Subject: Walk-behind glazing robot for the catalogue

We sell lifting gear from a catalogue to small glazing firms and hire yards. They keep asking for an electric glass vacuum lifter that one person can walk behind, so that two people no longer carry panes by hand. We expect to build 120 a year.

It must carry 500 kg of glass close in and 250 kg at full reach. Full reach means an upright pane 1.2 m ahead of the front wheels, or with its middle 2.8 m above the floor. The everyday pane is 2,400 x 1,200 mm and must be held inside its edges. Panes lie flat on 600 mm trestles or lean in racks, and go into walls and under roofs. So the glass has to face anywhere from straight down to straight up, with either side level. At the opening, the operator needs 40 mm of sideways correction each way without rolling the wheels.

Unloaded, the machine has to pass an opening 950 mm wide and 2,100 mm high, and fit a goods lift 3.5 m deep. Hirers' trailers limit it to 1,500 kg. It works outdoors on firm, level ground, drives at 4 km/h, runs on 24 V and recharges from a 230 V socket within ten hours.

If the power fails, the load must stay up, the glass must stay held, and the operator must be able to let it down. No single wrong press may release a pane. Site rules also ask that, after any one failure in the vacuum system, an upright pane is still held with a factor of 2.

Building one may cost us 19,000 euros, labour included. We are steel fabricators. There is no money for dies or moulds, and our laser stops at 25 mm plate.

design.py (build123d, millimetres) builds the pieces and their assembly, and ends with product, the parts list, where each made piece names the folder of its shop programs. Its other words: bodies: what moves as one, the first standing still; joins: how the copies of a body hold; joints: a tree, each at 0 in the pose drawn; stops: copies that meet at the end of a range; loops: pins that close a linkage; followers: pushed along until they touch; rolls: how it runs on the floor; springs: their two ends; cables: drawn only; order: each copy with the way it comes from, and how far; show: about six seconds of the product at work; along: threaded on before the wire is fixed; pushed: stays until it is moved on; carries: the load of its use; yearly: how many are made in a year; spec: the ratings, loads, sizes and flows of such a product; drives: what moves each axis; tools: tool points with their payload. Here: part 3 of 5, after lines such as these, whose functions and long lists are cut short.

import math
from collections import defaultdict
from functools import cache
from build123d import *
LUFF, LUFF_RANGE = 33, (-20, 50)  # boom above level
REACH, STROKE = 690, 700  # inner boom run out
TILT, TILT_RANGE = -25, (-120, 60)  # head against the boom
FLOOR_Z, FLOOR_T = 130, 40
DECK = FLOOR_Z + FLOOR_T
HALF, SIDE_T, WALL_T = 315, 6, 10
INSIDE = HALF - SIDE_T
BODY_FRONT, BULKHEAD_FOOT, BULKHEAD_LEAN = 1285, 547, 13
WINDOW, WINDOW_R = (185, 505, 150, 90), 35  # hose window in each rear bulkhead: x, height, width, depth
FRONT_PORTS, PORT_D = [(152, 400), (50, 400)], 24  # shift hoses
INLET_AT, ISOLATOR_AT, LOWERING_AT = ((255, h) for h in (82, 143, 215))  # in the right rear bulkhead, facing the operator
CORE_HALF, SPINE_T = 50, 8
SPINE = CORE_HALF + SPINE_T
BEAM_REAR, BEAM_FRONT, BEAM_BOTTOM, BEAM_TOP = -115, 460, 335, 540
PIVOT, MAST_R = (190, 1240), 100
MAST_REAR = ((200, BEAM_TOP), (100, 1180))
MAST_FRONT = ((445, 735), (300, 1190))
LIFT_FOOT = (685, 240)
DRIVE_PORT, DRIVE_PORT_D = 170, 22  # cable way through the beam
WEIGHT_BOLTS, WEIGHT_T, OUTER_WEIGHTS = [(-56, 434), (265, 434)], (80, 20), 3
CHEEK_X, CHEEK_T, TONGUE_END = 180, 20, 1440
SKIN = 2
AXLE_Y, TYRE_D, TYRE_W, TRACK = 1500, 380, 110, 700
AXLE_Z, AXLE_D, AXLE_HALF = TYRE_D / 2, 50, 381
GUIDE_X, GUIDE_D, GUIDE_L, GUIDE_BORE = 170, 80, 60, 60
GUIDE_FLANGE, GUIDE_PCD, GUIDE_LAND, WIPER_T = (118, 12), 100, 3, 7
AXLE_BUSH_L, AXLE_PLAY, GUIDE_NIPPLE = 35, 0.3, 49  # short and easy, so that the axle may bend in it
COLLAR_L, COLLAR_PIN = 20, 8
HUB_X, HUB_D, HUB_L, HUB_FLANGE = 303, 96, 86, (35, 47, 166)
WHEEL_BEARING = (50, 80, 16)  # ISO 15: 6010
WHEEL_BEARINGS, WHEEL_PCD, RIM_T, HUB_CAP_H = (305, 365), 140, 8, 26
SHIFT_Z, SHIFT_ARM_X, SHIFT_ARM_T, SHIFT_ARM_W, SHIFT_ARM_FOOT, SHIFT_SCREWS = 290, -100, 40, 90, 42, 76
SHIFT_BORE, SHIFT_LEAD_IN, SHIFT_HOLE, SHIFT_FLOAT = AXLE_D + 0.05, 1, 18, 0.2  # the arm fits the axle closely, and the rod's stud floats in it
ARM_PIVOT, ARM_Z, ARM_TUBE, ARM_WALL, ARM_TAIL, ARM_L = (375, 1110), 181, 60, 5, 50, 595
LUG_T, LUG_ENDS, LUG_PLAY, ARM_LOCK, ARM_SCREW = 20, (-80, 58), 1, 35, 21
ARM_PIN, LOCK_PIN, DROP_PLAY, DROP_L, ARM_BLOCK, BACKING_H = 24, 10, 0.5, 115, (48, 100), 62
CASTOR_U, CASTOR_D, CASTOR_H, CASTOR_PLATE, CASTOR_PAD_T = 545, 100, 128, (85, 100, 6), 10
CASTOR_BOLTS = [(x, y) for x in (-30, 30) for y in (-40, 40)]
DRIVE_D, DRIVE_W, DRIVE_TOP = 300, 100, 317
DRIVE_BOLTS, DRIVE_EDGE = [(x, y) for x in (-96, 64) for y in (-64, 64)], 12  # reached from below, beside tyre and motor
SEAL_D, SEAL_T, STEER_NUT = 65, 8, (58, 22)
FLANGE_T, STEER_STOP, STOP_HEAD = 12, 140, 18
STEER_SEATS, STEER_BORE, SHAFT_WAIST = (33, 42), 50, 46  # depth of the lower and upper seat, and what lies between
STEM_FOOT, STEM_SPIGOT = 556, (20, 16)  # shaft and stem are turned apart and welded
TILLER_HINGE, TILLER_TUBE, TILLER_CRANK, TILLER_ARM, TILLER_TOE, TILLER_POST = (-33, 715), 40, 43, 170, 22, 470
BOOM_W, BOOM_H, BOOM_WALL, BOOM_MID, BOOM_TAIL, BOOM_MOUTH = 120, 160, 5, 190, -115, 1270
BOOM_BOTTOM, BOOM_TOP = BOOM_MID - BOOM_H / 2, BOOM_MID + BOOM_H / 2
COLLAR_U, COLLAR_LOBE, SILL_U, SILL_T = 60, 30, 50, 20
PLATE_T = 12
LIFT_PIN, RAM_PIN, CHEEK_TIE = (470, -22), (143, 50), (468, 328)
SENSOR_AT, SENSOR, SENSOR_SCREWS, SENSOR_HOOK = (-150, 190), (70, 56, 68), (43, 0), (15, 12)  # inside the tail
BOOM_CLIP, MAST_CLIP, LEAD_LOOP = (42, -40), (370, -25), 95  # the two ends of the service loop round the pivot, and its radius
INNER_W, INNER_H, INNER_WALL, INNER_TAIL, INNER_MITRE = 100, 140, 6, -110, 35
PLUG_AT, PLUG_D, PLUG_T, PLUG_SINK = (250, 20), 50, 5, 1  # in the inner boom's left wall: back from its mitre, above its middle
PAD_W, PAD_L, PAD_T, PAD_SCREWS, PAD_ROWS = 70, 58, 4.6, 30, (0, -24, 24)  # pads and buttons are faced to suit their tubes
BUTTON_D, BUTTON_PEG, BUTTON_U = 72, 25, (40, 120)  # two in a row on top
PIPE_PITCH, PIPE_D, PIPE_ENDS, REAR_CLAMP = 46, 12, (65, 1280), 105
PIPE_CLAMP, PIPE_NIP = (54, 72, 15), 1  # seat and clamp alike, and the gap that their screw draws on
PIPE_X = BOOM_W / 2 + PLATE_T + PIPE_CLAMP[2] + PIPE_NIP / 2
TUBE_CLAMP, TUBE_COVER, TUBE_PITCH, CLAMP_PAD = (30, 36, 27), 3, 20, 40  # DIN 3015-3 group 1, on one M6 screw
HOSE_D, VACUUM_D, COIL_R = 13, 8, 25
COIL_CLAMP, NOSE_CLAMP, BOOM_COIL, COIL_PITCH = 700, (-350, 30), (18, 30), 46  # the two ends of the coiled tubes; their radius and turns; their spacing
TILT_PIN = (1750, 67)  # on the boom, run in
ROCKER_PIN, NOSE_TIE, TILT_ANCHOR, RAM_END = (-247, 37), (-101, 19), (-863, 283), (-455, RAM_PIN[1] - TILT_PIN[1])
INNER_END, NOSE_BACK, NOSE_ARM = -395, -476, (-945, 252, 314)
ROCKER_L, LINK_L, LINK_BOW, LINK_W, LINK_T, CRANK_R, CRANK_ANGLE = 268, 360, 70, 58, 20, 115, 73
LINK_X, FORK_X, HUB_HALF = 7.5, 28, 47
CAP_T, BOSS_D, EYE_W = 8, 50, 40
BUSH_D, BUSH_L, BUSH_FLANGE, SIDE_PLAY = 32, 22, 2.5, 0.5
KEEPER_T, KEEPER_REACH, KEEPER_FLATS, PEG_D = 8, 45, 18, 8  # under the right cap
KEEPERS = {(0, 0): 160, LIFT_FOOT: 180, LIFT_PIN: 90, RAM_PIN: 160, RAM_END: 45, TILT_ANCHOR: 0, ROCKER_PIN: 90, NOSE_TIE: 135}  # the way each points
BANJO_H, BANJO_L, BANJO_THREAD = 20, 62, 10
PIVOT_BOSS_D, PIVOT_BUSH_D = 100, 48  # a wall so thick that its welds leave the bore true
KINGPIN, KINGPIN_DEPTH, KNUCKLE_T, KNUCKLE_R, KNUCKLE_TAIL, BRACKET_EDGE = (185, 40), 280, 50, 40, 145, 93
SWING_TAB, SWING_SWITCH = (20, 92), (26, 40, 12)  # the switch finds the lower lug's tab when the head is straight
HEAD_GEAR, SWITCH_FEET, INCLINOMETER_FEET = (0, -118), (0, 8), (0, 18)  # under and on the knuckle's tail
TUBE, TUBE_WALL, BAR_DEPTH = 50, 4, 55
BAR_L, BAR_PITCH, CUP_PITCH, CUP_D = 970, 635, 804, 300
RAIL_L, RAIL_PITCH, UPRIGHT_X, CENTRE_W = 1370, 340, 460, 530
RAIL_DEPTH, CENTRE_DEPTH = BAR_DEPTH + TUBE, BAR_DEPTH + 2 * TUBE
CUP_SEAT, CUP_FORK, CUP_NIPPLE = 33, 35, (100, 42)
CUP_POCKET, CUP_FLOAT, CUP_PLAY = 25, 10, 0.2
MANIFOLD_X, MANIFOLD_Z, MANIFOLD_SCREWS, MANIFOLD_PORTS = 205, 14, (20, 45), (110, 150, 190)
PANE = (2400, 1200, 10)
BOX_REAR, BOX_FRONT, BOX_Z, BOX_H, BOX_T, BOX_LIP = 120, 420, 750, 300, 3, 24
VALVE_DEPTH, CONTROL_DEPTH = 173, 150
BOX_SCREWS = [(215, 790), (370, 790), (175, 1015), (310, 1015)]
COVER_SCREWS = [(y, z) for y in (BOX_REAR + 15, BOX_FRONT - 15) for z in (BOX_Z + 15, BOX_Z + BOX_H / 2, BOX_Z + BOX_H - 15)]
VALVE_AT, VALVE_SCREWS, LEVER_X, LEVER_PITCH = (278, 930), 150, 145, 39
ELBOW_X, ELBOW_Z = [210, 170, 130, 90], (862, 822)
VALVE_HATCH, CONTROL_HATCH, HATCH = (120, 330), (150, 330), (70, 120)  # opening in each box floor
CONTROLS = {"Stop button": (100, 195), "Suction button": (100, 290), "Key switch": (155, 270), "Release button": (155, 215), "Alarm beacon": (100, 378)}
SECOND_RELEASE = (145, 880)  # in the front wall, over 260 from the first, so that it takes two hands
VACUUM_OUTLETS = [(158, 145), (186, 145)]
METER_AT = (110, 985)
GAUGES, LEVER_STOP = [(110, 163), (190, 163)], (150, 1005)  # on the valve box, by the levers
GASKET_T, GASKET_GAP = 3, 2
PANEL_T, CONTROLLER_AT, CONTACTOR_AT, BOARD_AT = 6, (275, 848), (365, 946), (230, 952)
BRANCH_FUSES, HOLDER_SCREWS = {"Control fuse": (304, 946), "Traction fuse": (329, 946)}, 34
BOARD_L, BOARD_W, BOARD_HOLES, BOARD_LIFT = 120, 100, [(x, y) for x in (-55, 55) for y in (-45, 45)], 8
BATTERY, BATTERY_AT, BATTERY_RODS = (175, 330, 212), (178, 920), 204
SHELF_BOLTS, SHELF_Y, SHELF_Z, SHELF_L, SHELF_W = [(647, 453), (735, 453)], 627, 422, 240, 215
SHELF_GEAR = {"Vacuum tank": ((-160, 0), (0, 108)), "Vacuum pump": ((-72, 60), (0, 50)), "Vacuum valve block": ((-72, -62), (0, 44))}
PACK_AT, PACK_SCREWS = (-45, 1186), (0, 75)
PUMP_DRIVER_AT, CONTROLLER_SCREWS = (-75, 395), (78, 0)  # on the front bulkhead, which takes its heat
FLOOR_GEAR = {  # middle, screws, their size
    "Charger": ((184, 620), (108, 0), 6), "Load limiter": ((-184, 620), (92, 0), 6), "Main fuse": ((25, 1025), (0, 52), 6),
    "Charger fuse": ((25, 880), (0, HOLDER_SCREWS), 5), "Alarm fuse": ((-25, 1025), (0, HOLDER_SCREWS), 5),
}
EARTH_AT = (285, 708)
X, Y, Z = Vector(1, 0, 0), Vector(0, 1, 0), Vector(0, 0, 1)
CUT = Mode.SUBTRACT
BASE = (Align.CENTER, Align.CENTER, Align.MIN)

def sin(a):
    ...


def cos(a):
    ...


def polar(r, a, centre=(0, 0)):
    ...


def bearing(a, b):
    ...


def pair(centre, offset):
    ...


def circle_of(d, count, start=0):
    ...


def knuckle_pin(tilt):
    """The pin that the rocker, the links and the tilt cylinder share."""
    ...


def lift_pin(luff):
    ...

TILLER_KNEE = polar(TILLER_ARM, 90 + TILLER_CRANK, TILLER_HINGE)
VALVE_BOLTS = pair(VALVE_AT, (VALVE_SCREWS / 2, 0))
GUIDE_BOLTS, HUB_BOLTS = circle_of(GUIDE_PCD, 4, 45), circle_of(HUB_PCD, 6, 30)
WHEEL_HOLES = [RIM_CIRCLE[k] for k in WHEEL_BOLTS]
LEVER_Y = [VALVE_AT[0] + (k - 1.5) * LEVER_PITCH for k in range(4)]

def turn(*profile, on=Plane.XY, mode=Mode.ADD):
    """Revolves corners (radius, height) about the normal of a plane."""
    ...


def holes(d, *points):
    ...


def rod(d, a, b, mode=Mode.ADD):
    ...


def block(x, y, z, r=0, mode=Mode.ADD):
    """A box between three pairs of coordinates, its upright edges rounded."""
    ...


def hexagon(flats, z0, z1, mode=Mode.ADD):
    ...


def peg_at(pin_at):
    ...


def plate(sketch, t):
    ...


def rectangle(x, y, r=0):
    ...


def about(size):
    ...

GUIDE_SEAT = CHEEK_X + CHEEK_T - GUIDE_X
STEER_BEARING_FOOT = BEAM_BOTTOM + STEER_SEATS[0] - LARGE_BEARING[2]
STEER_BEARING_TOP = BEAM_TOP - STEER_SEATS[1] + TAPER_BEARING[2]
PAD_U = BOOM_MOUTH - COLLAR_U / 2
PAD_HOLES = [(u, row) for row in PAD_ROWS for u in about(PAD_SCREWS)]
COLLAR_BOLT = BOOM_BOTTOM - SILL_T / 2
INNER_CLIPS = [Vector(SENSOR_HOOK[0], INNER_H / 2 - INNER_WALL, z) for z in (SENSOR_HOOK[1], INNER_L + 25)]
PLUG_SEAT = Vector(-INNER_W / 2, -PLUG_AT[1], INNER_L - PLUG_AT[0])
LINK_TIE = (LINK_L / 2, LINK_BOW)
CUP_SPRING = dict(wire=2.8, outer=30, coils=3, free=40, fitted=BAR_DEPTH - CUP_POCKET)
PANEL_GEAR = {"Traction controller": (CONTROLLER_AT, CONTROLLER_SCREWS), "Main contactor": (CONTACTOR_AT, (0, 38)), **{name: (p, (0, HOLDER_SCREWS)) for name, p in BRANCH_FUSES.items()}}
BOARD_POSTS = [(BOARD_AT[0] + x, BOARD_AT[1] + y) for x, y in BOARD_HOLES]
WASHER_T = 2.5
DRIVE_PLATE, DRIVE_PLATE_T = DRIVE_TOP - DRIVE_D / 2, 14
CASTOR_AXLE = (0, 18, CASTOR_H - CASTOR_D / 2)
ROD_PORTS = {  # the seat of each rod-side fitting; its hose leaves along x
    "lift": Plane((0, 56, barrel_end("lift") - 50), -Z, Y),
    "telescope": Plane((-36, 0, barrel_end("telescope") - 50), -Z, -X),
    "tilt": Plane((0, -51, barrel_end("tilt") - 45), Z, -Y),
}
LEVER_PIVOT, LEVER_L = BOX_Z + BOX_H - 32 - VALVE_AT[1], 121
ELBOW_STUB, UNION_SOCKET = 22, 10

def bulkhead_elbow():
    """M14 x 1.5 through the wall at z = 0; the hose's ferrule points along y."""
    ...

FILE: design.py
@cache
def test_elbow():
    """With a test point under a fluted cap."""
    with BuildPart() as p:
        add(bulkhead_elbow())
        rod(12, (0, 0, 34), (0, 0, 60))
        hexagon(19, 44, 52)
        turn((0, 58), (11, 58), (11, 77), (8, 80), (0, 80))
        for x, y in circle_of(23, 10):
            rod(3, (x, y, 58), (x, y, 80), CUT)
    return p.part


@cache
def hose_coupling():
    """ISO 8434-1: 12L on the pipe's end at z = 0, with the hose's ferrule."""
    with BuildPart() as p:
        hexagon(22, -8, 10)
        rod(14, (0, 0, 10), (0, 0, 18))
        rod(20, (0, 0, 18), (0, 0, 62))
        rod(PIPE_D, (0, 0, -8), (0, 0, 0), CUT)
        holes(7, (0, 0))
    return p.part


@cache
def twin_clamp():
    """DIN 3015-3 group 1, with its cover plate."""
    length, width, height = TUBE_CLAMP
    with BuildPart() as p:
        block(about(length), about(width), (0, height), 2)
        block(about(length), about(width - 2), (height, height + TUBE_COVER), 2)
        holes(6.6, (0, 0))
        for y in about(TUBE_PITCH):
            rod(VACUUM_D, (-length, y, height / 2), (length, y, height / 2), CUT)
    return p.part


def feet(offset, width, t, d):
    """The base plate of a bought unit, with two screw holes."""
    x, y = (abs(v) + 9 if v else width / 2 for v in offset)
    block((-x, x), (-y, y), (0, t), 4)
    holes(d, *pair((0, 0), offset))


PACK_AXIS = Plane((0, 0, 95), z_dir=X)


@cache
def pump_block():
    with BuildPart() as p:
        feet(PACK_SCREWS, 80, 6, 9)
        block(about(80), about(110), (6, 150), 6)
    return p.part


@cache
def pump_motor():
    with BuildPart() as p:
        turn((0, -40), (57, -40), (57, -205, 10), (0, -205), on=PACK_AXIS)
        rod(48, (-150, 0, 174), (-85, 0, 174))
        for y in (-12, 12):
            rod(8, (-118, y, 190), (-118, y, 210))
    return p.part


@cache
def oil_tank():
    with BuildPart() as p:
        turn((0, 40), (60, 40), (60, 52), (87, 60, 10), (87, 325, 20), (0, 325), on=PACK_AXIS)
        rod(36, (270, 0, 170), (270, 0, 208))
    return p.part


# ================================================================ Bought vacuum gear
@cache
def cup_pad():
    """z = 0 is the glass; its one port lies toward +x."""
    r = CUP_D / 2
    with BuildPart() as p:
        turn((r - 12, 0), (r, 0), (r, 3), (r - 22, 13), (r - 26, 18, 3), (80, 22), (0, 22), (0, 6), (r - 30, 6))
        rod(16, (CUP_NIPPLE[0], 0, 15), (CUP_NIPPLE[0], 0, CUP_NIPPLE[1]))
        holes(5, (CUP_NIPPLE[0], 0))
    return p.part


@cache
def cup_back():
    """A ribbed aluminium dome, forked for the crossbar, which lies along y. Slots let it give to the pane."""
    gap = TUBE / 2 + CUP_PLAY
    with BuildPart() as p:
        turn((0, 22), (80, 22), (80, 32), (70, 66, 40), (36, 94, 15), (0, 94))
        block((-gap, gap), about(200), (CUP_SEAT, 100), mode=CUT)
        for s in (-1, 1):
            for y in ((-75, -24), (-17, 17), (24, 75)):
                block(sorted((s * CUP_FORK, s * 90)), y, (CUP_SEAT, 100), mode=CUT)
            for x, y in ((66, 0), (50, 44), (50, -44)):
                rod(13, (s * x, y, CUP_SEAT - 8), (s * x, y, CUP_SEAT), CUT)
        rod(CUP_SPRING["outer"] + 2, (0, 0, CUP_POCKET), (0, 0, CUP_SEAT), CUT)
        rod(22, (0, 0, CUP_POCKET), (0, 0, BAR_DEPTH - CUP_FLOAT - 2))
        with BuildSketch(Plane.YZ):
            with Locations((0, BAR_DEPTH + TUBE / 2 - CUP_FLOAT / 2)):
                SlotCenterToCenter(CUP_FLOAT, 10.5, rotation=90)
        extrude(amount=80, both=True, mode=CUT)
    return p.part


MANIFOLD_L, MANIFOLD_T = UPRIGHT_X - TUBE / 2 - MANIFOLD_X - 2, 16


@cache
def vacuum_manifold():
    with BuildPart() as p:
        block((0, MANIFOLD_L), about(MANIFOLD_T), (-MANIFOLD_T, 0))
        holes(6.6, *[(x, 0) for x in MANIFOLD_SCREWS])
        for x in MANIFOLD_PORTS:
            rod(14, (x, 0, 0), (x, 0, 14))
    return p.part


@cache
def vacuum_tank():
    with BuildPart() as p:
        feet(SHELF_GEAR["Vacuum tank"][1], 50, 5, 5.5)
        turn((0, -96), (48, -96, 25), (48, 96, 25), (0, 96), on=Plane((0, 0, 51), z_dir=Y))
        rod(14, (0, 0, 90), (0, 0, 110))
    return p.part


@cache
def vacuum_pump():
    with BuildPart() as p:
        feet(SHELF_GEAR["Vacuum pump"][1], 64, 5, 5.5)
        rod(56, (0, -38, 32), (0, 10, 32))
        block(about(62), (0, 40), (5, 86), 8)
    return p.part


@cache
def vacuum_valve_block():
    with BuildPart() as p:
        feet(SHELF_GEAR["Vacuum valve block"][1], 60, 5, 5.5)
        block(about(56), about(68), (5, 36), 3)
        block(about(28), (-32, -4), (36, 78), 3)
        rod(12, (0, 18, 24), (0, 18, 36), CUT)
    return p.part


@cache
def water_trap():
    """Screwed into the valve block's pump port."""
    with BuildPart() as p:
        turn((0, -10), (6, -10), (6, 0), (9, 0), (9, 4), (14, 7), (14, 42, 3), (6, 42), (6, 48), (0, 48))
    return p.part


@cache
def glass_pane():
    with BuildPart() as p:
        Box(*PANE, align=BASE)
    return p.part


# ================================================================ Bought electrics
BATTERY_POSTS = pair((0, 0), (0, 135))


@cache
def battery():
    with BuildPart() as p:
        block(about(BATTERY[0]), about(BATTERY[1]), (0, BATTERY[2]), 8)
        for x, y in BATTERY_POSTS:
            rod(18, (x, y, BATTERY[2]), (x, y, BATTERY[2] + 15))
    return p.part


def cased_unit(screws, size, hole, terminals=()):
    with BuildPart() as p:
        feet(screws, size[1] if screws[0] else size[0], 5, hole)
        block(about(size[0]), about(size[1]), (5, size[2]), 6)
        for x, y in terminals:
            rod(10, (x, y, size[2]), (x, y, size[2] + 8))
    return p.part


@cache
def charger():
    return cased_unit(FLOOR_GEAR["Charger"][1], (200, 110, 70), 6.6)


@cache
def load_limiter():
    return cased_unit(FLOOR_GEAR["Load limiter"][1], (160, 100, 45), 6.6)


@cache
def boom_sensor():
    return cased_unit(SENSOR_SCREWS, SENSOR, 5.5)


@cache
def head_inclinometer():
    return cased_unit(INCLINOMETER_FEET, (30, 24, 18), 5.5)


@cache
def swing_switch():
    """Its face, toward +y, stands 2 mm off the tab."""
    (width, length, t), face = SWING_SWITCH, -HEAD_GEAR[1] - SWING_TAB[1] - 2
    with BuildPart() as p:
        block(about(width), (face - length, face), (0, t), 2)
        holes(5.5, *pair((0, 0), SWITCH_FEET))
    return p.part


@cache
def main_fuse():
    return cased_unit(FLOOR_GEAR["Main fuse"][1], (34, 84, 32), 6.6, pair((0, 0), (0, 30)))


@cache
def fuse_holder():
    return cased_unit((0, HOLDER_SCREWS), (20, 48, 26), 5.5, pair((0, 0), (0, 15)))


CONTROLLER_CASE, CONTROLLER_STUDS = (140, 92, 48), [(x, -24) for x in (-39, -13, 13, 39)]  # M1, M2, B-, B+


@cache
def traction_controller():
    return cased_unit(CONTROLLER_SCREWS, CONTROLLER_CASE, 5.5, CONTROLLER_STUDS)


PUMP_STUDS = [(x, 24) for x in (-33, -10, 13)]  # B+, M-, B-


@cache
def pump_controller():
    return cased_unit(CONTROLLER_SCREWS, CONTROLLER_CASE, 5.5, PUMP_STUDS)


@cache
def main_contactor():
    return cased_unit(PANEL_GEAR["Main contactor"][1], (44, 60, 62), 5.5, pair((0, 0), (0, 16)))


def panel_device(*face):
    """A 22 mm control: its head above the panel at z = 0, its contacts below."""
    with BuildPart() as p:
        turn((0, -42), (10, -42), (10, -14), (11, -14), (11, 0), (15, 0), *face)
    return p.part


@cache
def stop_button():
    return panel_device((15, 8), (9, 10), (9, 18), (20, 18), (20, 28, 5), (0, 33))


@cache
def push_button():
    return panel_device((15, 10), (12, 10), (12, 7), (0, 7))


@cache
def key_switch():
    with BuildPart() as p:
        add(panel_device((15, 8), (11, 12), (0, 12)))
        block(about(3), about(20), (12, 32), 1)
    return p.part


@cache
def alarm_beacon():
    return panel_device((15, 24, 8), (0, 26))


@cache
def charging_inlet():
    with BuildPart() as p:
        turn((0, -36), (10, -36), (10, -20), (11, -20), (11, 0), (16, 0), (16, 14, 2), (0, 14))
    return p.part


ISOLATOR_STUDS = [(0, y, -60) for y in (-12, 12)]


@cache
def battery_isolator():
    with BuildPart() as p:
        turn((0, -45), (24, -45), (24, -22), (26, -22), (26, 0), (30, 0), (30, 8, 3), (0, 8))
        block(about(12), about(50), (8, 30), 5)
        for x, y, z in ISOLATOR_STUDS:
            rod(10, (x, y, -45), (x, y, z))
    return p.part


@cache
def lowering_knob():
    with BuildPart() as p:
        turn((0, -36), (6, -36), (6, -20), (11, -20), (11, 0), (15, 0), (15, 5), (5, 8), (5, 30), (18, 34), (18, 44, 4), (0, 46))
    return p.part


@cache
def dial():
    with BuildPart() as p:
        turn((0, -34), (24, -34), (24, -16), (26, -16), (26, 0), (30, 0), (30, 5, 2), (25, 5), (25, 3), (0, 3))
    return p.part


@cache
def edge_grommet(size, r, wall):
    """Lines an opening in a wall whose face is at z = 0."""
    with BuildPart() as p:
        for grow, z in ((3, (0, 2)), (0, (-wall, 0)), (1, (-wall - 1.5, -wall))):
            block(about(size[0] + 2 * grow), about(size[1] + 2 * grow), z, r + grow)
        block(about(size[0] - 4), about(size[1] - 4), (-wall - 2, 2), r - 2, mode=CUT)
    return p.part


@cache
def cover_gasket():
    """Foam tape round the inside of the cover, at its free thickness."""
    with BuildPart() as p:
        plate(rectangle((BOX_REAR + 6, BOX_FRONT - 6), (BOX_Z, BOX_Z + BOX_H)), GASKET_T)
        block((BOX_REAR + BOX_LIP, BOX_FRONT - BOX_LIP), (BOX_Z + 10, BOX_Z + BOX_H - 10), (0, GASKET_T), mode=CUT)
        holes(5.5, *COVER_SCREWS)
    return p.part


@cache
def cable_bush():
    r = DRIVE_PORT_D / 2
    with BuildPart() as p:
        turn((8.5, 2), (r + 3, 2), (r + 3, 0), (r + 0.2, 0), (r + 0.2, -11), (r - 1, -12), (8.5, -12))
    return p.part


@cache
def grommet(hole, wall, bore):
    with BuildPart() as p:
        turn((bore / 2, 2), (hole / 2 + 2.5, 2), (hole / 2 + 2.5, 0), (hole / 2, 0), (hole / 2, -wall), (hole / 2 + 1, -wall), (hole / 2, -wall - 2), (bore / 2, -wall - 2))
    return p.part


# ================================================================ Where the copies go, in the order of assembly
places, bodies, joins, order = defaultdict(list), defaultdict(list), [], []
benches = [order]


def at(origin, z=Z, x=None):
    return Location(Plane(origin, x, z) if x else Plane(origin, z_dir=z))


def side(x, yz=(0, 0), angle=0):
    """A plate that stands along the machine, its thickness from x to the right."""
    return Pos(x, *yz) * Rot(angle, 0, 0) * Location(Plane.YZ)


def sides(x, t, yz=(0, 0), angle=0):
    return [side(-x - t, yz, angle), side(x, yz, angle)]


def outward(x, yz):
    """Left and right, z pointing away from the middle."""
    return [at((s * x, *yz), s * X, Y) for s in (-1, 1)]


def lengthwise(yz, angle=0):
    """A tube or cylinder whose z runs forward at an angle above level, its x across."""
    return Pos(0, *yz) * Rot(angle - 90, 0, 0)


def way(place, v=Z):
    return (place * Pos(Vector(v))).position - place.position


def spot(place, x=0, y=0, z=0):
    return (place * Pos(x, y, z)).position


def copy_of(name, body, place):
    places[name].append(place)
    bodies[body].append(f"{name}-{len(places[name])}")
    return bodies[body][-1]


def put(copies, direction, travel=80, **more):
    benches[-1].append({"put": list(copies), "from": [round(v, 6) for v in direction], "travel": travel, **more})


def join(how, copies, *others):
    joins.extend([a, b, how] for a in copies for b in others)


def fit(name, body, spots, direction=None, travel=80, **held):
    """Places copies one by one, each from the side of its own z unless a direction is given."""
    copies = []
    for place in spots if isinstance(spots, list) else [spots]:
        copies.append(copy_of(name, body, place))
        put(copies[-1:], direction(place) if callable(direction) else direction or way(place), travel)
    for how, others in held.items():
        join(how, copies, *others)
    return copies


def unit(parts, direction, travel=80, **more):
    """The parts of one bought unit, which go in together."""
    copies = [copy_of(*part) for part in parts]
    put(copies, direction, travel, **more)
    return copies


def paired(how, these, those):
    joins.extend([a, b, how] for a, b in zip(these, those))


def back(place):
    return -way(place)


def out(place):
    return X if place.position.X >= 0 else -X


def bench(name):
    steps = []
    benches[-1].append({"group": name, "steps": steps})
    benches.append(steps)


def mount(name, direction, travel=200, **more):
    benches.pop()
    put(["@" + name], direction, travel, **more)


def screws(kind, m, length, body, spots, locked=False):
    return fit(f"{kind} M{m}x{length}" + ", thread lock" * locked, body, spots, travel=length + 15)


def pinned(name, body, frame, yz, half, cap="Pin cap", t=CAP_T, screw=(10, 25), keyed=None):
    """A pin across the machine, with a screwed cap on each end; under the right one lies its keeper, if it has one."""
    angle = KEEPERS[yz] if keyed else 0
    copy = fit(name, body, frame * side(-half, yz, angle), back, 2 * half + 20)
    caps = [frame * place for place in outward(half, yz)]
    if keyed:
        fit("Spring pin 8x16", body, frame * side(half - KEEPER_T, peg_at(yz)), travel=15, press=keyed)
        fit("Pin keeper", body, frame * side(half, yz, angle), travel=15)
        caps[1] = caps[1] * Pos(0, 0, KEEPER_T)
    for place in caps:
        fit(cap, body, place, travel=20)
        screws("Countersunk screw", *screw, body, place * Pos(0, 0, t), locked=True)
    return copy


def panel_mounted(name, place, nut, wall, *nut_path):
    fit(name, "chassis", place, travel=60)
    put([copy_of(nut, "chassis", place * Pos(0, 0, -wall) * Rot(180, 0, 0))], back(place), path=[list(move) for move in nut_path])


def taper_bearing(name, fixed, turning, place, housing):
    cup, _ = unit([(f"{name} cup", fixed, place), (f"{name} cone", turning, place)], way(place), 220)
    join("press", [cup], *housing)


def eye_bush(body, place, host, x=0):
    fit("Eye bush", body, place * side(x - EYE_W / 2), X if x >= 0 else -X, 50, press=[host])


def banjo(kind, place):
    seat = place * Location(ROD_PORTS[kind])
    fit("Banjo fitting", f"{kind} barrel", seat, travel=30)
    return seat * at((BANJO_L, 0, BANJO_H / 2), X)


HERE = Location()
BOOM = Pos(0, *PIVOT) * Rot(LUFF, 0, 0)
NOSE = BOOM * Pos(0, TILT_PIN[0] + REACH, TILT_PIN[1])
HEAD = NOSE * Rot(TILT, 0, 0)
KING = HEAD * Pos(0, *KINGPIN)
GLASS = KING * at((0, KINGPIN_DEPTH, 0), -Y, X)  # x to the right, y up, z back from the glass
KNUCKLE, CRANK = knuckle_pin(TILT), polar(CRANK_R, CRANK_ANGLE + TILT)
LIFT_LEAN, TILT_LEAN = bearing(LIFT_FOOT, lift_pin(LUFF)), bearing(TILT_ANCHOR, KNUCKLE)
LIFT, RAM, TILTER = lengthwise(LIFT_FOOT, LIFT_LEAN), BOOM * lengthwise(RAM_PIN), NOSE * lengthwise(TILT_ANCHOR, TILT_LEAN)
SHIFTER = at((CHEEK_X, AXLE_Y, SHIFT_Z), -X, Y) * Rot(0, 0, 180)
TILLER_HEAD = Pos(0, TILLER_KNEE[0], TILLER_KNEE[1] + TILLER_POST)
HANDS = {"left": -1, "right": 1}
BOOM_HALF, NOSE_HALF, FORK_HALF = BOOM_W / 2 + PLATE_T, INNER_W / 2 + PLATE_T, FORK_X + PLATE_T

# ---- Chassis: MIG fillet welds, in a fixture
floor = fit("Floor plate", "chassis", Pos(0, 0, FLOOR_Z))
foot = fit("Beam foot", "chassis", side(-CORE_HALF), Z, weld=floor)
core = fit("Beam core", "chassis", Pos(0, 0, BEAM_BOTTOM), weld=foot)
spines, foot_bosses = [], []
for place, boss in zip(sides(CORE_HALF, SPINE_T), outward(CORE_HALF, LIFT_FOOT)):
    bench(f"spine {len(spines) + 1}")
    spines += fit("Spine plate", "chassis", place)
    foot_bosses += fit("Foot boss", "chassis", boss * Rot(180, 0, 0), weld=spines[-1:])
    mount(f"spine {len(spines)}", Z, 1300)
join("weld", spines, *floor, *foot, *core)
pivot_boss = fit("Pivot boss", "chassis", side(-SPINE, PIVOT), travel=140, weld=spines)
mast = [Pos(0, *a) * Rot(bearing(a, b), 0, 0) * Rot(0, 0, 90) for a, b in (MAST_REAR, MAST_FRONT)]
fit("Mast rear plate", "chassis", mast[0] * Pos(2, 0, -SPINE_T), -Y, 160, weld=spines)
mast_front = fit("Mast front plate", "chassis", mast[1], back, weld=spines)
BULKHEAD = Pos(0, BULKHEAD_FOOT, DECK) * Rot(90 + BULKHEAD_LEAN, 0, 0) * Pos(0, 0, -WALL_T)
bulkheads = fit("Rear bulkhead", "chassis", BULKHEAD * Pos(0, 0, WALL_T) * Rot(0, 180, 0), Z, 700, weld=floor)
bulkheads += fit("Right rear bulkhead", "chassis", BULKHEAD, Z, 700, weld=floor)
paired("weld", bulkheads, spines)
fit("Battery tray", "chassis", [Pos(s * BATTERY_AT[0], BATTERY_AT[1], DECK) for s in (-1, 1)], weld=floor)  # along its outer edge only
front_wall = fit("Front bulkhead", "chassis", at((0, BODY_FRONT, 0), -Y, X), Z, weld=floor)
walls = fit("Side plate", "chassis", sides(INSIDE, SIDE_T), out, weld=floor + front_wall)
paired("weld", walls, bulkheads)

for name, place in zip(("Left nose cheek", "Right nose cheek"), sides(CHEEK_X, CHEEK_T)):
    fit(name, "chassis", place, out, weld=floor + front_wall)
ARM_TOP = ARM_Z + ARM_TUBE / 2 + LUG_PLAY + LUG_T
ARM_BOTTOM = 2 * ARM_Z - ARM_TOP
arm_stops, arm_lugs = {}, {}
for (hand, s), wall in zip(HANDS.items(), walls):
    arm_stops[hand] = fit("Stabiliser stop", "chassis", side(min(s * HALF, s * (ARM_PIVOT[0] - ARM_TUBE / 2)), (ARM_PIVOT[1], ARM_Z)), s * X, weld=[wall])
    lugs = [Pos(s * ARM_PIVOT[0], ARM_PIVOT[1], z + LUG_T * (s < 0)) * Rot(0, 180 * (s < 0), 0) for z in (ARM_BOTTOM, ARM_TOP - LUG_T)]
    arm_lugs[hand] = fit("Stabiliser lug", "chassis", lugs, s * X, weld=arm_stops[hand])
    join("weld", arm_lugs[hand], wall)
    fit("Lug backing", "chassis", sides(INSIDE - LUG_T, LUG_T, (ARM_PIVOT[1], DECK))[s > 0], Z, 500, weld=floor + [wall])
paired("snap", fit("Window grommet", "chassis", [BULKHEAD * Pos(s * WINDOW[0], WINDOW[1], WALL_T) for s in (-1, 1)], travel=20), bulkheads)
fit("Port grommet", "chassis", [at((x, BODY_FRONT, z), Y) for x, z in FRONT_PORTS], travel=20, snap=front_wall)
fit("Cable bush", "chassis", [at((0, DRIVE_PORT, BEAM_TOP), Z), at((0, DRIVE_PORT, BEAM_BOTTOM), -Z)], travel=20, press=core)
MAST_LEAD = mast[1] * Pos(*MAST_CLIP, SPINE_T)
join("press", unit([("Cable clip", "chassis", MAST_LEAD)], way(MAST_LEAD), path=[list(way(MAST_LEAD) * 20), list(way(MAST_LEAD, X) * 140), [0, 150, 0]]), *mast_front)
fit("Pivot bush", "chassis", outward(SPINE, PIVOT), press=pivot_boss)
fit("Grease nipple", "chassis", at((0, PIVOT[0] - PIVOT_BOSS_D / 2, PIVOT[1]), -Y))

# ---- Side shift and front wheels
bench("shift cylinder")
shift_cylinder = unit([("Shift barrel", "chassis", SHIFTER), ("Shift rod", "axle", SHIFTER * Pos(0, 0, CHEEK_X - SHIFT_ARM_X - SHIFT_ARM_T))], Z)
fit("Shift arm", "axle", side(SHIFT_ARM_X, (AXLE_Y, AXLE_Z)), -X)
fit("Locknut M16", "axle", at((SHIFT_ARM_X - SHIFT_FLOAT, AXLE_Y, SHIFT_Z), -X))  # left short of tight, so that the axle's play and bow do not bend the rod
mount("shift cylinder", Z, 320)
screws("Countersunk screw", 10, 35, "chassis", [at((CHEEK_X + CHEEK_T, *p), X) for p in pair((AXLE_Y, SHIFT_Z), (SHIFT_SCREWS / 2, 0))], locked=True)
GUIDES = outward(GUIDE_X, (AXLE_Y, AXLE_Z))
for hand, place in zip(HANDS, GUIDES):
    bench(f"{hand} guide")
    guide = fit("Axle guide", "chassis", place)
    fit("Axle bush", "chassis", place * Pos(0, 0, WIPER_T + GUIDE_LAND), press=guide)
    fit("Axle wiper", "chassis", [place * at((0, 0, WIPER_T), -Z), place * Pos(0, 0, GUIDE_L - WIPER_T)], travel=20, press=guide)
    fit("Grease nipple", "chassis", place * at((GUIDE_D / 2, 0, GUIDE_NIPPLE), X), travel=20)
    mount(f"{hand} guide", way(place), 60)
axle = fit("Axle", "axle", side(0, (AXLE_Y, AXLE_Z)), travel=2 * AXLE_HALF)
screws("Cap screw", 8, 30, "chassis", [place * Pos(*p, GUIDE_SEAT + GUIDE_FLANGE[1]) for place in GUIDES for p in GUIDE_BOLTS], locked=True)
screws("Cap screw", 12, 90, "axle", at((SHIFT_ARM_X + SHIFT_ARM_T / 2, AXLE_Y, AXLE_Z - SHIFT_ARM_FOOT), -Z), locked=True)
tyres = {}
for hand, end in zip(HANDS, outward(0, (AXLE_Y, AXLE_Z))):
    wheel, station = f"{hand} wheel", lambda x: end * Pos(0, 0, x)
    collar = station(WHEEL_BEARINGS[0] - COLLAR_L)
    fit("Axle collar", "axle", collar, travel=120)
    fit("Spring pin 8x70", "axle", collar * at((0, -35, COLLAR_PIN), Y), Z, press=axle)
    bench(f"{hand} hub")
    hub = fit("Wheel hub", wheel, station(HUB_X))
    for x, direction in zip(WHEEL_BEARINGS, (back(end), way(end))):
        join("press", unit([("Wheel bearing outer ring", wheel, station(x)), ("Wheel bearing inner ring", "axle", station(x))], direction)[:1], *hub)
        if x == WHEEL_BEARINGS[0]:
            fit("Bearing spacer", "axle", station(x + WHEEL_BEARING[2]))
    mount(f"{hand} hub", way(end), 120)
    fit("Pivot cap", "axle", station(AXLE_HALF))
    screws("Countersunk screw", 10, 25, "axle", station(AXLE_HALF + CAP_T), locked=True)
    tyres[hand] = unit([("Front tyre", wheel, station(TRACK / 2)), ("Front rim", wheel, station(TRACK / 2))], way(end), 130)[0]
    seats = [station(TRACK / 2 + RIM_T) * Pos(*p) for p in WHEEL_HOLES]
    fit("Washer M12", wheel, seats, travel=60)
    screws("Hex bolt", 12, 25, wheel, [p * Pos(0, 0, WASHER_T) for p in seats], locked=True)
    join("press", unit([(name, wheel, station(HUB_X + HUB_L)) for name in ("Hub cap", "Hub cap plug")], way(end))[:1], *hub)

# ---- Steering and drive
steer_stop = screws("Cap screw", 12, 16, "chassis", at((0, STEER_STOP, BEAM_BOTTOM), -Z), locked=True)
taper_bearing("Large taper bearing", "chassis", "steering", at((0, 0, BEAM_BOTTOM + STEER_SEATS[0]), -Z), core)
fit("Bearing seal", "chassis", at((0, 0, STEER_BEARING_FOOT - 1), -Z), press=core)
bench("drive")
steer_flange = fit("Steering flange", "steering", Pos(0, 0, DRIVE_TOP))
steer_shaft = fit("Steering shaft", "steering", Pos(0, 0, DRIVE_TOP), weld=steer_flange)
fit("Steering stem", "steering", Pos(0, 0, STEM_FOOT), weld=steer_shaft)
WHEEL_CENTRE = Pos(0, 0, DRIVE_D / 2)
drive = unit([("Drive motor", "steering", WHEEL_CENTRE), ("Drive brake", "steering", WHEEL_CENTRE), ("Drive rim", "drive wheel", WHEEL_CENTRE), ("Drive tyre", "drive wheel", WHEEL_CENTRE)], -Z)
screws("Cap screw", 10, 25, "steering", [at((*p, DRIVE_TOP - DRIVE_PLATE_T), -Z) for p in DRIVE_BOLTS], locked=True)
mount("drive", -Z, 400)
taper_bearing("Taper bearing", "chassis", "steering", Pos(0, 0, BEAM_TOP - STEER_SEATS[1]), core)
fit("Steering nut", "steering", Pos(0, 0, STEER_BEARING_TOP), travel=200)
fit("Shaft seal", "chassis", Pos(0, 0, BEAM_TOP - SEAL_T - 1), travel=200, press=core)

# ---- Counterweights and stabilisers
fit("Inner counterweight", "chassis", sides(SPINE, WEIGHT_T[0]), out, 300)
STACK = [SPINE + WEIGHT_T[0] + k * WEIGHT_T[1] for k in range(OUTER_WEIGHTS + 1)]
fit("Outer counterweight", "chassis", [p for x in STACK[:-1] for p in sides(x, WEIGHT_T[1])], out, 200)
for place in [p for yz in WEIGHT_BOLTS for p in outward(STACK[-1], yz)]:
    fit("Weight cap", "chassis", place)
    screws("Countersunk screw", 20, 180, "chassis", place * Pos(0, 0, 10))
arms, arm_locks, castors = {}, {}, {}
for hand, s in HANDS.items():
    arm, pivot = f"{hand} stabiliser", Pos(s * ARM_PIVOT[0], ARM_PIVOT[1], 0)
    pad = pivot * Pos(0, -CASTOR_U, ARM_Z + ARM_TUBE / 2)
    bench(arm)
    tube = pivot * at((0, 0, ARM_Z), -Y, s * X)
    arms[hand] = fit("Stabiliser arm", arm, tube)
    fit("Stabiliser block", arm, tube, back, 100, weld=arms[hand])
    screws("Button screw", 8, 16, arm, tube * at((ARM_TUBE / 2, 0, -ARM_SCREW), X), locked=True)
    fit("Castor pad", arm, pad, weld=arms[hand])
    fit("Arm plug", arm, pivot * at((0, -ARM_L, ARM_Z), -Y, X), travel=30, press=arms[hand])
    castors[hand] = pad * Pos(0, 0, CASTOR_PAD_T)
    unit([("Castor fork", arm, castors[hand]), ("Castor wheel", f"{hand} castor", castors[hand] * Pos(CASTOR_AXLE))], Z)
    screws("Hex bolt", 8, 16, arm, [castors[hand] * Pos(*p, CASTOR_PLATE[2]) for p in CASTOR_BOLTS], locked=True)
    mount(arm, s * X, 120)
    fit("Stabiliser pin", "chassis", pivot * Pos(0, 0, ARM_TOP), travel=DROP_L + 5, rests=arm_lugs[hand][1:])
    arm_locks[hand] = fit("Lock pin", f"{hand} lock pin", pivot * Pos(0, ARM_LOCK, ARM_TOP), travel=DROP_L + 5)

# ---- Lift cylinder, and what the hood covers
LIFT_EYE = lengthwise(lift_pin(LUFF), LIFT_LEAN)
bench("lift cylinder")
lift_cylinder = unit([("Lift barrel", "lift barrel", LIFT), ("Lift rod", "lift rod", LIFT_EYE), ("Lift rod eye", "lift rod", LIFT_EYE),
                      ("Lift holding valve", "lift barrel", LIFT), ("Pressure sensor", "lift barrel", LIFT)], Z)
eye_bush("lift barrel", LIFT, lift_cylinder[0])
eye_bush("lift rod", LIFT_EYE, lift_cylinder[2])
LIFT_BANJO = banjo("lift", LIFT)
mount("lift cylinder", Z, 700)
pinned("Foot pin", "chassis", Pos(0, 0, 2 * LIFT_FOOT[1]) * Rot(0, 180, 0), LIFT_FOOT, SPINE, keyed=spines[:1])  # end for end, to clear the charger


def screwed(place, offset, m, length, t=5, locked=True, body="chassis"):
    screws("Cap screw", m, length, body, [place * Pos(*p, t) for p in pair((0, 0), offset)], locked)


PACK, EARTH = Pos(*PACK_AT, DECK), Pos(*EARTH_AT, DECK)
ON_FLOOR = {name: Pos(*centre, DECK) for name, (centre, _, _) in FLOOR_GEAR.items()}
unit([(name, "chassis", PACK) for name in ("Pump block", "Pump motor", "Oil tank")], Z, 600)
screwed(PACK, PACK_SCREWS, 8, 20, 6)
for name, (_, offset, m) in FLOOR_GEAR.items():
    fit(name, "chassis", ON_FLOOR[name], travel=600)
    screwed(ON_FLOOR[name], offset, m, {5: 10, 6: 16}[m])
fit("Earth tag", "chassis", EARTH, travel=600)
screws("Cap screw", 6, 12, "chassis", EARTH * Pos(0, 0, 1.6))
INLET, ISOLATOR, LOWERING = (BULKHEAD * Pos(*p, WALL_T) for p in (INLET_AT, ISOLATOR_AT, LOWERING_AT))
for name, place, nut, clear in (("Charging inlet", INLET, 22, 28), ("Battery isolator", ISOLATOR, 52, 60), ("Lowering knob", LOWERING, 22, 30)):
    panel_mounted(name, place, f"Panel nut M{nut}", WALL_T, back(place) * clear, Z * 200)
PUMP_DRIVER = at((PUMP_DRIVER_AT[0], BODY_FRONT - WALL_T, PUMP_DRIVER_AT[1]), -Y, X)
fit("Pump controller", "chassis", PUMP_DRIVER, Z, 300)
screwed(PUMP_DRIVER, CONTROLLER_SCREWS, 5, 10)
BATTERIES, SHELVES = {}, {}
for hand, s in HANDS.items():
    BATTERIES[hand] = Pos(s * BATTERY_AT[0], BATTERY_AT[1], DECK)
    fit("Battery", "chassis", BATTERIES[hand], travel=600)
    ties = [BATTERIES[hand] * Pos(x, 0, BATTERY[2]) for x in about(BATTERY_RODS)]
    fit("Tie rod M8x250", "chassis", [p * Pos(0, 0, 22) for p in ties], travel=600)
    fit("Battery clamp", "chassis", BATTERIES[hand] * Pos(0, 0, BATTERY[2]), travel=400)
    fit("Locknut M8", "chassis", [p * Pos(0, 0, SIDE_T) for p in ties])
    shelf = SHELVES[hand] = Pos(s * INSIDE, SHELF_Y, SHELF_Z) * Rot(0, 0, 90 - 90 * s)
    bench(f"{hand} vacuum set")
    fit("Vacuum shelf", "chassis", shelf * Rot(90, 0, 0), Z)
    for name, (centre, offset) in SHELF_GEAR.items():
        fit(name, "chassis", shelf * Pos(*centre, BOX_T))
        screwed(shelf * Pos(*centre, BOX_T), offset, 5, 16, locked=False)
        fit("Locknut M5", "chassis", [shelf * at((*p, 0), -Z) for p in pair(centre, offset)], travel=20)
    fit("Water trap", "chassis", shelf * Pos(*SHELF_GEAR["Vacuum valve block"][0], BOX_T) * Pos(0, 18, 36), travel=30)
    mount(f"{hand} vacuum set", Z, 350)
    for yz in SHELF_BOLTS:
        screws("Hex bolt", 8, 20, "chassis", at((s * HALF, *yz), s * X))
        fit("Locknut M8", "chassis", at((s * (INSIDE - BOX_T), *yz), -s * X), travel=25)

# ---- Valve box
bench("valve box")
valve_box = fit("Valve box", "chassis", Pos(0, 0, BOX_Z))
fit("Weld nut M5", "chassis", [at((BOX_T - SPINE - VALVE_DEPTH, *p), X, Z) for p in COVER_SCREWS], travel=15, weld=valve_box)
for name, z, direction in (("Valve box floor", BOX_Z, -Z), ("Valve box top", BOX_Z + BOX_H - BOX_T, Z)):
    fit(name, "chassis", Pos(0, 0, z + BOX_T) * Rot(0, 180, 0), direction, weld=valve_box)
fit("Hatch grommet", "chassis", Pos(-VALVE_HATCH[0], VALVE_HATCH[1], BOX_Z + BOX_T), travel=20, snap=["Valve box floor-1"])
ELBOWS = [[at((-x, BOX_REAR, z), -Y, s * X) for x in ELBOW_X] for s, z in zip((1, -1), ELBOW_Z)]
for elbow, place in [(elbow, place) for elbow, row in zip(("Test elbow", "Bulkhead elbow"), ELBOWS) for place in row]:
    fit(elbow, "chassis", place)
    for name, depth in (("Thin nut M14", BOX_T), ("Union nut", ELBOW_STUB)):
        unit([(name, "chassis", place * Pos(0, 0, -depth) * Rot(180, 0, 0))], Y, path=[[0, 60, 0], [-200, 0, 0]])
SECOND_STOP = at((-LEVER_STOP[0], BOX_FRONT, LEVER_STOP[1]), Y)
panel_mounted("Stop button", SECOND_STOP, "Panel nut M22", BOX_T, -Y * 41, -X * 200)
mount("valve box", -X)
screws("Cap screw", 8, 12, "chassis", [at((-SPINE - BOX_T, *p), -X) for p in BOX_SCREWS], locked=True)
DIALS = [Pos(-x, y, BOX_Z + BOX_H) for x, y in GAUGES]
for place in DIALS[::-1]:
    panel_mounted("Vacuum gauge", place, "Panel nut M52", BOX_T, -Z * 45, Y * 60, -X * 200)
VALVE = Pos(-SPINE - BOX_T, *VALVE_AT)
LEVERS = [Pos(-LEVER_X, y, VALVE_AT[1] + LEVER_PIVOT) for y in LEVER_Y]
LEVER_NAMES = ["tilt lever", "telescope lever", "luff lever", "shift lever"]
valve = unit([("Valve bank", "chassis", VALVE), *[(part, name, place) for part in ("Valve lever", "Lever knob") for name, place in zip(LEVER_NAMES, LEVERS)]], -Z, path=[[-10, 0, 0], [0, 0, -112], [-200, 0, 0]])
screws("Cap screw", 8, 35, "chassis", [at((-SPINE - BOX_T - 21, *p), -X) for p in VALVE_BOLTS], locked=True)
fit("Valve cover", "chassis", side(-SPINE - VALVE_DEPTH - SKIN), -X)
screws("Button screw", 5, 12, "chassis", [at((-SPINE - VALVE_DEPTH - SKIN, *p), -X) for p in COVER_SCREWS])

# ---- Control box, its inside
bench("control box")
control_box = fit("Control box", "chassis", Pos(0, 0, BOX_Z))
fit("Weld nut M5", "chassis", [at((SPINE + CONTROL_DEPTH - BOX_T, *p), -X, Z) for p in COVER_SCREWS], travel=15, weld=control_box)
for name, z, direction in (("Control box floor", BOX_Z, -Z), ("Control box top", BOX_Z + BOX_H - BOX_T, Z)):
    fit(name, "chassis", Pos(0, 0, z), direction, weld=control_box)
fit("Hatch grommet", "chassis", Pos(*CONTROL_HATCH, BOX_Z + BOX_T), travel=20, snap=["Control box floor-1"])
mount("control box", X)
GEAR = side(SPINE + BOX_T + PANEL_T)
CONTROLLER, CONTACTOR, BOARD = GEAR * Pos(*CONTROLLER_AT), GEAR * Pos(*CONTACTOR_AT), GEAR * Pos(*BOARD_AT, BOARD_LIFT)
fit("Gear plate", "chassis", side(SPINE + BOX_T), travel=200)
screws("Cap screw", 8, 20, "chassis", [GEAR * Pos(*p) for p in BOX_SCREWS], locked=True)
for name, (centre, offset) in PANEL_GEAR.items():
    fit(name, "chassis", GEAR * Pos(*centre), travel=200)
    screwed(GEAR * Pos(*centre), offset, 5, 10, locked=name != "Traction controller")  # thread lock would crack its ABS
fit("Board spacer", "chassis", [GEAR * Pos(*p) for p in BOARD_POSTS], travel=200)
fit("Vacuum board", "chassis", BOARD, travel=200)
screws("Cap screw", 3, 6, "chassis", [BOARD * Pos(*p, 1.6) for p in BOARD_HOLES])
METER = at((METER_AT[0], BOX_REAR, METER_AT[1]), -Y)
panel_mounted("Battery meter", METER, "Panel nut M52", BOX_T, Y * 33, X * 200)
for name, xy in CONTROLS.items():
    panel_mounted(name, Pos(*xy, BOX_Z + BOX_H), "Panel nut M22", BOX_T, -Z * 41, X * 200)
FRONT_RELEASE = at((SECOND_RELEASE[0], BOX_FRONT, SECOND_RELEASE[1]), Y)
panel_mounted("Release button", FRONT_RELEASE, "Panel nut M22", BOX_T, -Y * 41, X * 200)
fit("Box grommet", "chassis", [Pos(*p, BOX_Z + BOX_H) for p in VACUUM_OUTLETS], snap=["Control box top-1"])
bench("control cover")
COVER_X = SPINE + CONTROL_DEPTH + GASKET_GAP
fit("Cover gasket", "chassis", side(COVER_X - GASKET_T), back, glue=fit("Control cover", "chassis", side(COVER_X)))
mount("control cover", X, 80)
screws("Button screw", 5, 12, "chassis", [at((COVER_X + SKIN, *p), X) for p in COVER_SCREWS])

# ---- Booms
bench("booms")
TUBE_AXIS = BOOM * lengthwise((0, BOOM_MID))
outer = fit("Outer boom", "boom", TUBE_AXIS)
collar_plates = fit("Collar top", "boom", BOOM * Pos(0, PAD_U, BOOM_TOP) * Rot(0, 0, 90), weld=outer)
collar_plates += fit("Collar sill", "boom", BOOM * Pos(0, PAD_U, BOOM_BOTTOM - SILL_T) * Rot(0, 0, 90), back, weld=outer)
fit("Collar side", "boom", [BOOM * at((s * BOOM_W / 2, PAD_U, 0), s * X, s * Y) for s in (-1, 1)], out, weld=outer + collar_plates)
screws("Hex bolt", 10, 25, "boom", [BOOM * p for p in outward(BOOM_HALF, (PAD_U, COLLAR_BOLT))])
tail_sides = fit("Tail side", "boom", [BOOM * p for p in sides(BOOM_W / 2 - BOOM_WALL, BOOM_WALL)], out, weld=outer)
fit("Sensor shelf", "boom", BOOM * Pos(0, *SENSOR_AT), way(BOOM, -Y), weld=tail_sides)
fit("Tail cap", "boom", BOOM * side(BOOM_WALL - BOOM_W / 2), way(BOOM, -Y), weld=tail_sides)
for name, eye_at in (("Pivot cheek", RAM_PIN), ("Lift cheek", LIFT_PIN)):
    plates = []
    for place, boss in zip(sides(BOOM_W / 2, PLATE_T), outward(BOOM_W / 2, eye_at)):
        bench(f"{name.lower()} {len(plates) + 1}")
        plates += fit(name, "boom", BOOM * place, weld=outer)
        fit("Long boss", "boom", BOOM * boss * Rot(180, 0, 0), weld=plates[-1:])
        mount(f"{name.lower()} {len(plates)}", out(place), 80)
fit("Cheek tie", "boom", BOOM * side(-BOOM_W / 2, CHEEK_TIE), way(BOOM), weld=plates)
fit("Clamp pad", "boom", BOOM * side(BOOM_W / 2, (COIL_CLAMP, BOOM_MID)), weld=outer)

bench("inner boom")
INNER_AXIS = TUBE_AXIS * Pos(0, 0, INNER_TAIL + REACH)
inner = fit("Inner boom", "inner boom", INNER_AXIS)
fit("Boom plug", "inner boom", INNER_AXIS * at(PLUG_SEAT + X * (PLUG_SINK + PLUG_T), -X), weld=inner)
noses = []
for place, boss in zip(sides(INNER_W / 2, PLATE_T), outward(INNER_W / 2, RAM_END)):
    bench(f"nose {len(noses) + 1}")
    noses += fit("Nose plate", "inner boom", NOSE * place, weld=inner)
    fit("Nose boss", "inner boom", NOSE * boss * Rot(180, 0, 0), weld=noses[-1:])
    mount(f"nose {len(noses)}", out(place), 80)
fit("Nose tie", "inner boom", NOSE * Pos(0, NOSE_ARM[0] + 6 + PLATE_T, NOSE_ARM[1] + 6) * Rot(90, 0, 0) * Rot(0, 0, 90), weld=noses)
fit("Nose clamp pad", "inner boom", NOSE * side(NOSE_HALF, NOSE_CLAMP), weld=noses[1:])
FACES = [(-X, INNER_W / 2), (X, INNER_W / 2), (Y, INNER_H / 2), (-Y, INNER_H / 2)]  # left, right, bottom, top
fit("Wear button", "inner boom", [INNER_AXIS * at(n * d + Z * u, n) for u, faces in zip(BUTTON_U, (FACES, FACES[3:])) for n, d in faces], travel=20, press=inner)
INNER_LEAD = [INNER_AXIS * at(seat, -Y, Z) for seat in INNER_CLIPS]
fit("Cable clip", "inner boom", INNER_LEAD, travel=20, press=inner)
mount("inner boom", way(BOOM, Y), 760)
MOUTH = [TUBE_AXIS * at(n * (d + BOOM_WALL) + Z * PAD_U, n, Z) for n, d in FACES]
fit("Wear pad", "boom", [p * Pos(0, 0, -PAD_T) for p in MOUTH], way(BOOM, Y), 80)
for place, used, t in zip(MOUTH[1:], (PAD_HOLES[:2], PAD_HOLES, PAD_HOLES[:2]), (PLATE_T, SILL_T, PLATE_T)):
    screws("Hex bolt", 8, t + 8, "boom", [place * Pos(*hole, BOOM_WALL + t) for hole in used], locked=True)
SENSOR_PLACE = BOOM * Pos(0, *SENSOR_AT) * Rot(180, 0, 0)
fit("Boom sensor", "boom", SENSOR_PLACE, travel=100)
screwed(SENSOR_PLACE, SENSOR_SCREWS, 5, 10, body="boom")
BOOM_LEAD = BOOM * at((*BOOM_CLIP, BOOM_BOTTOM), -Z, Y)
fit("Cable clip", "boom", BOOM_LEAD, travel=20, press=outer)
CLAMPS, TUBE_CLAMPS = ([BOOM * at((s * BOOM_HALF, u, BOOM_MID), s * X, Y) for u in (REAR_CLAMP, front)] for s, front in ((-1, PAD_U), (1, COIL_CLAMP)))
COIL_END = NOSE * at((NOSE_HALF + PLATE_T, *NOSE_CLAMP), X, Y)
PIPES = [BOOM * Pos(-PIPE_X, 0, w) * lengthwise((PIPE_ENDS[0], BOOM_MID)) for w in about(PIPE_PITCH)]
COUPLINGS = [[p * Rot(180, 0, 0) for p in PIPES], [p * Pos(0, 0, PIPE_ENDS[1] - PIPE_ENDS[0]) for p in PIPES]]
clamps, pipes = fit("Pipe seat", "boom", CLAMPS), []
for place, length in zip(CLAMPS, (25, 35)):
    screws("Countersunk screw", 8, length, "boom", [place * Pos(*hole, PIPE_CLAMP[2]) for hole in PAD_HOLES[:2]], locked=True)
for place, *ends in zip(PIPES, *COUPLINGS):
    bench(f"pipe {len(pipes) + 1}")
    pipes += fit("Boom pipe", "boom", place)
    fit("Hose coupling", "boom", ends, crimp=pipes[-1:])  # a cutting ring that its nut drives into the pipe
    mount(f"pipe {len(pipes)}", -X, 60)
CLAMP_TOPS = [place * Pos(0, 0, 2 * PIPE_CLAMP[2] + PIPE_NIP) for place in CLAMPS]
clamps += fit("Pipe clamp", "boom", [place * Rot(180, 0, 0) for place in CLAMP_TOPS], back)
join("clamp", pipes, *clamps)
screws("Cap screw", 6, 30, "boom", CLAMP_TOPS, locked=True)
for place, body in zip([*TUBE_CLAMPS, COIL_END], ("boom", "boom", "inner boom")):
    fit("Tube clamp", body, place)
    screws("Cap screw", 6, 40, body, place * Pos(0, 0, TUBE_CLAMP[2] + TUBE_COVER), locked=True)
bench("telescope cylinder")
RAM_EYE = NOSE * lengthwise(RAM_END)
telescope_cylinder = unit([("Telescope barrel", "telescope barrel", RAM), ("Telescope holding valve", "telescope barrel", RAM), ("Telescope rod", "telescope rod", RAM_EYE)], Z)
eye_bush("telescope barrel", RAM, telescope_cylinder[0])
eye_bush("telescope rod", RAM_EYE, telescope_cylinder[2])
RAM_BANJO = banjo("telescope", RAM)
mount("telescope cylinder", -way(BOOM), path=[list(way(BOOM, Y) * 700), list(way(BOOM) * -200)])
pinned("Boom pin", "boom", BOOM, RAM_PIN, BOOM_HALF, keyed=["Pivot cheek-2"])
pinned("Nose pin", "inner boom", NOSE, RAM_END, NOSE_HALF, keyed=noses[1:])
mount("booms", Z, 400)
pinned("Pivot pin", "boom", BOOM, (0, 0), BOOM_HALF, "Pivot cap", keyed=["Pivot cheek-2"])
pinned("Boom pin", "boom", BOOM, LIFT_PIN, BOOM_HALF, keyed=["Lift cheek-2"])

# ---- Tilt linkage
pinned("Nose pin", "inner boom", NOSE, NOSE_TIE, NOSE_HALF, "Tie cap", keyed=noses[1:])
bench("linkage")
bench("links")
LINK = NOSE * Pos(0, *KNUCKLE) * Rot(bearing(KNUCKLE, CRANK), 0, 0)
links = fit("Curved link", "links", LINK * side(-LINK_X - LINK_T))
tie = fit("Link tie", "links", LINK * side(-LINK_X, LINK_TIE), weld=links)
links += fit("Curved link", "links", LINK * side(LINK_X), weld=tie)
for u in (0, LINK_L):
    paired("press", fit("Link bush", "links", [LINK * p for p in outward(LINK_X, (u, 0))], travel=30), links)
mount("links", Z)


def forked(name, body, frame):
    """Two plates on a bushed hub."""
    bench(body)
    hub = fit("Link hub", body, frame * side(-HUB_HALF))
    plates = fit(name, body, [frame * p for p in sides(FORK_X, PLATE_T)], out, weld=hub)
    return hub, plates


def bushed(body, frame, hub):
    fit("Flanged bush", body, [frame * p for p in outward(HUB_HALF, (0, 0))], travel=40, press=hub)
    fit("Grease nipple", body, frame * at((0, -BOSS_D / 2, 0), -Y), travel=20)


ROCKER = NOSE * Pos(0, *ROCKER_PIN) * Rot(bearing(ROCKER_PIN, KNUCKLE), 0, 0)
bushed("rocker", ROCKER, forked("Rocker plate", "rocker", ROCKER)[0])
mount("rocker", -way(ROCKER, Y), 100)
TILT_EYE = NOSE * lengthwise(KNUCKLE, TILT_LEAN)
bench("tilt cylinder")
tilt_cylinder = unit([("Tilt barrel", "tilt barrel", TILTER), ("Tilt holding valve", "tilt barrel", TILTER), ("Tilt rod", "tilt rod", TILT_EYE)], Z)
fit("Tilt rod bush", "tilt rod", TILT_EYE * side(SIDE_PLAY - LINK_X), travel=40, press=tilt_cylinder[2:])
for x in about(INNER_W - 1 - EYE_W):
    eye_bush("tilt barrel", TILTER, tilt_cylinder[0], x)
TILT_BANJO = banjo("tilt", TILTER)
mount("tilt cylinder", back(TILTER), 100)
pinned("Link pin", "rocker", NOSE, KNUCKLE, FORK_HALF)
hub, plates = forked("Bracket plate", "tilt bracket", HEAD)
knuckle = fit("Swing knuckle", "tilt bracket", KING * Pos(0, 0, -KNUCKLE_T / 2), way(HEAD, Y), 120, weld=plates)
bushed("tilt bracket", HEAD, hub)
fit("Kingpin bush", "tilt bracket", [KING * at((0, 0, s * KNUCKLE_T / 2), s * Z) for s in (-1, 1)], travel=40, press=knuckle)
INCLINOMETER, SWING_SENSOR = (KING * at((*HEAD_GEAR, s * KNUCKLE_T / 2), s * Z, s * X) for s in (1, -1))
fit("Head inclinometer", "tilt bracket", INCLINOMETER)
screwed(INCLINOMETER, INCLINOMETER_FEET, 5, 10, body="tilt bracket")
fit("Swing switch", "tilt bracket", SWING_SENSOR, travel=100)
screwed(SWING_SENSOR, SWITCH_FEET, 5, 20, SWING_SWITCH[2], body="tilt bracket")
mount("tilt bracket", -way(NOSE), 200)
pinned("Link pin", "tilt bracket", NOSE, CRANK, FORK_HALF)
mount("linkage", way(NOSE, (0, sin(30), cos(30))), 500)
for yz in ((0, 0), ROCKER_PIN, TILT_ANCHOR):
    pinned("Nose pin", "inner boom", NOSE, yz, NOSE_HALF, keyed=noses[1:])

# ---- Frame, rotation and swing
bench("frame")
rails = fit("Frame rail", "frame", GLASS * at((0, -RAIL_PITCH / 2, RAIL_DEPTH + TUBE / 2), X, Y))
uprights = fit("Frame upright", "frame", [GLASS * at((x, 0, RAIL_DEPTH + TUBE / 2), Y, X) for x in (-UPRIGHT_X, UPRIGHT_X)], weld=rails)
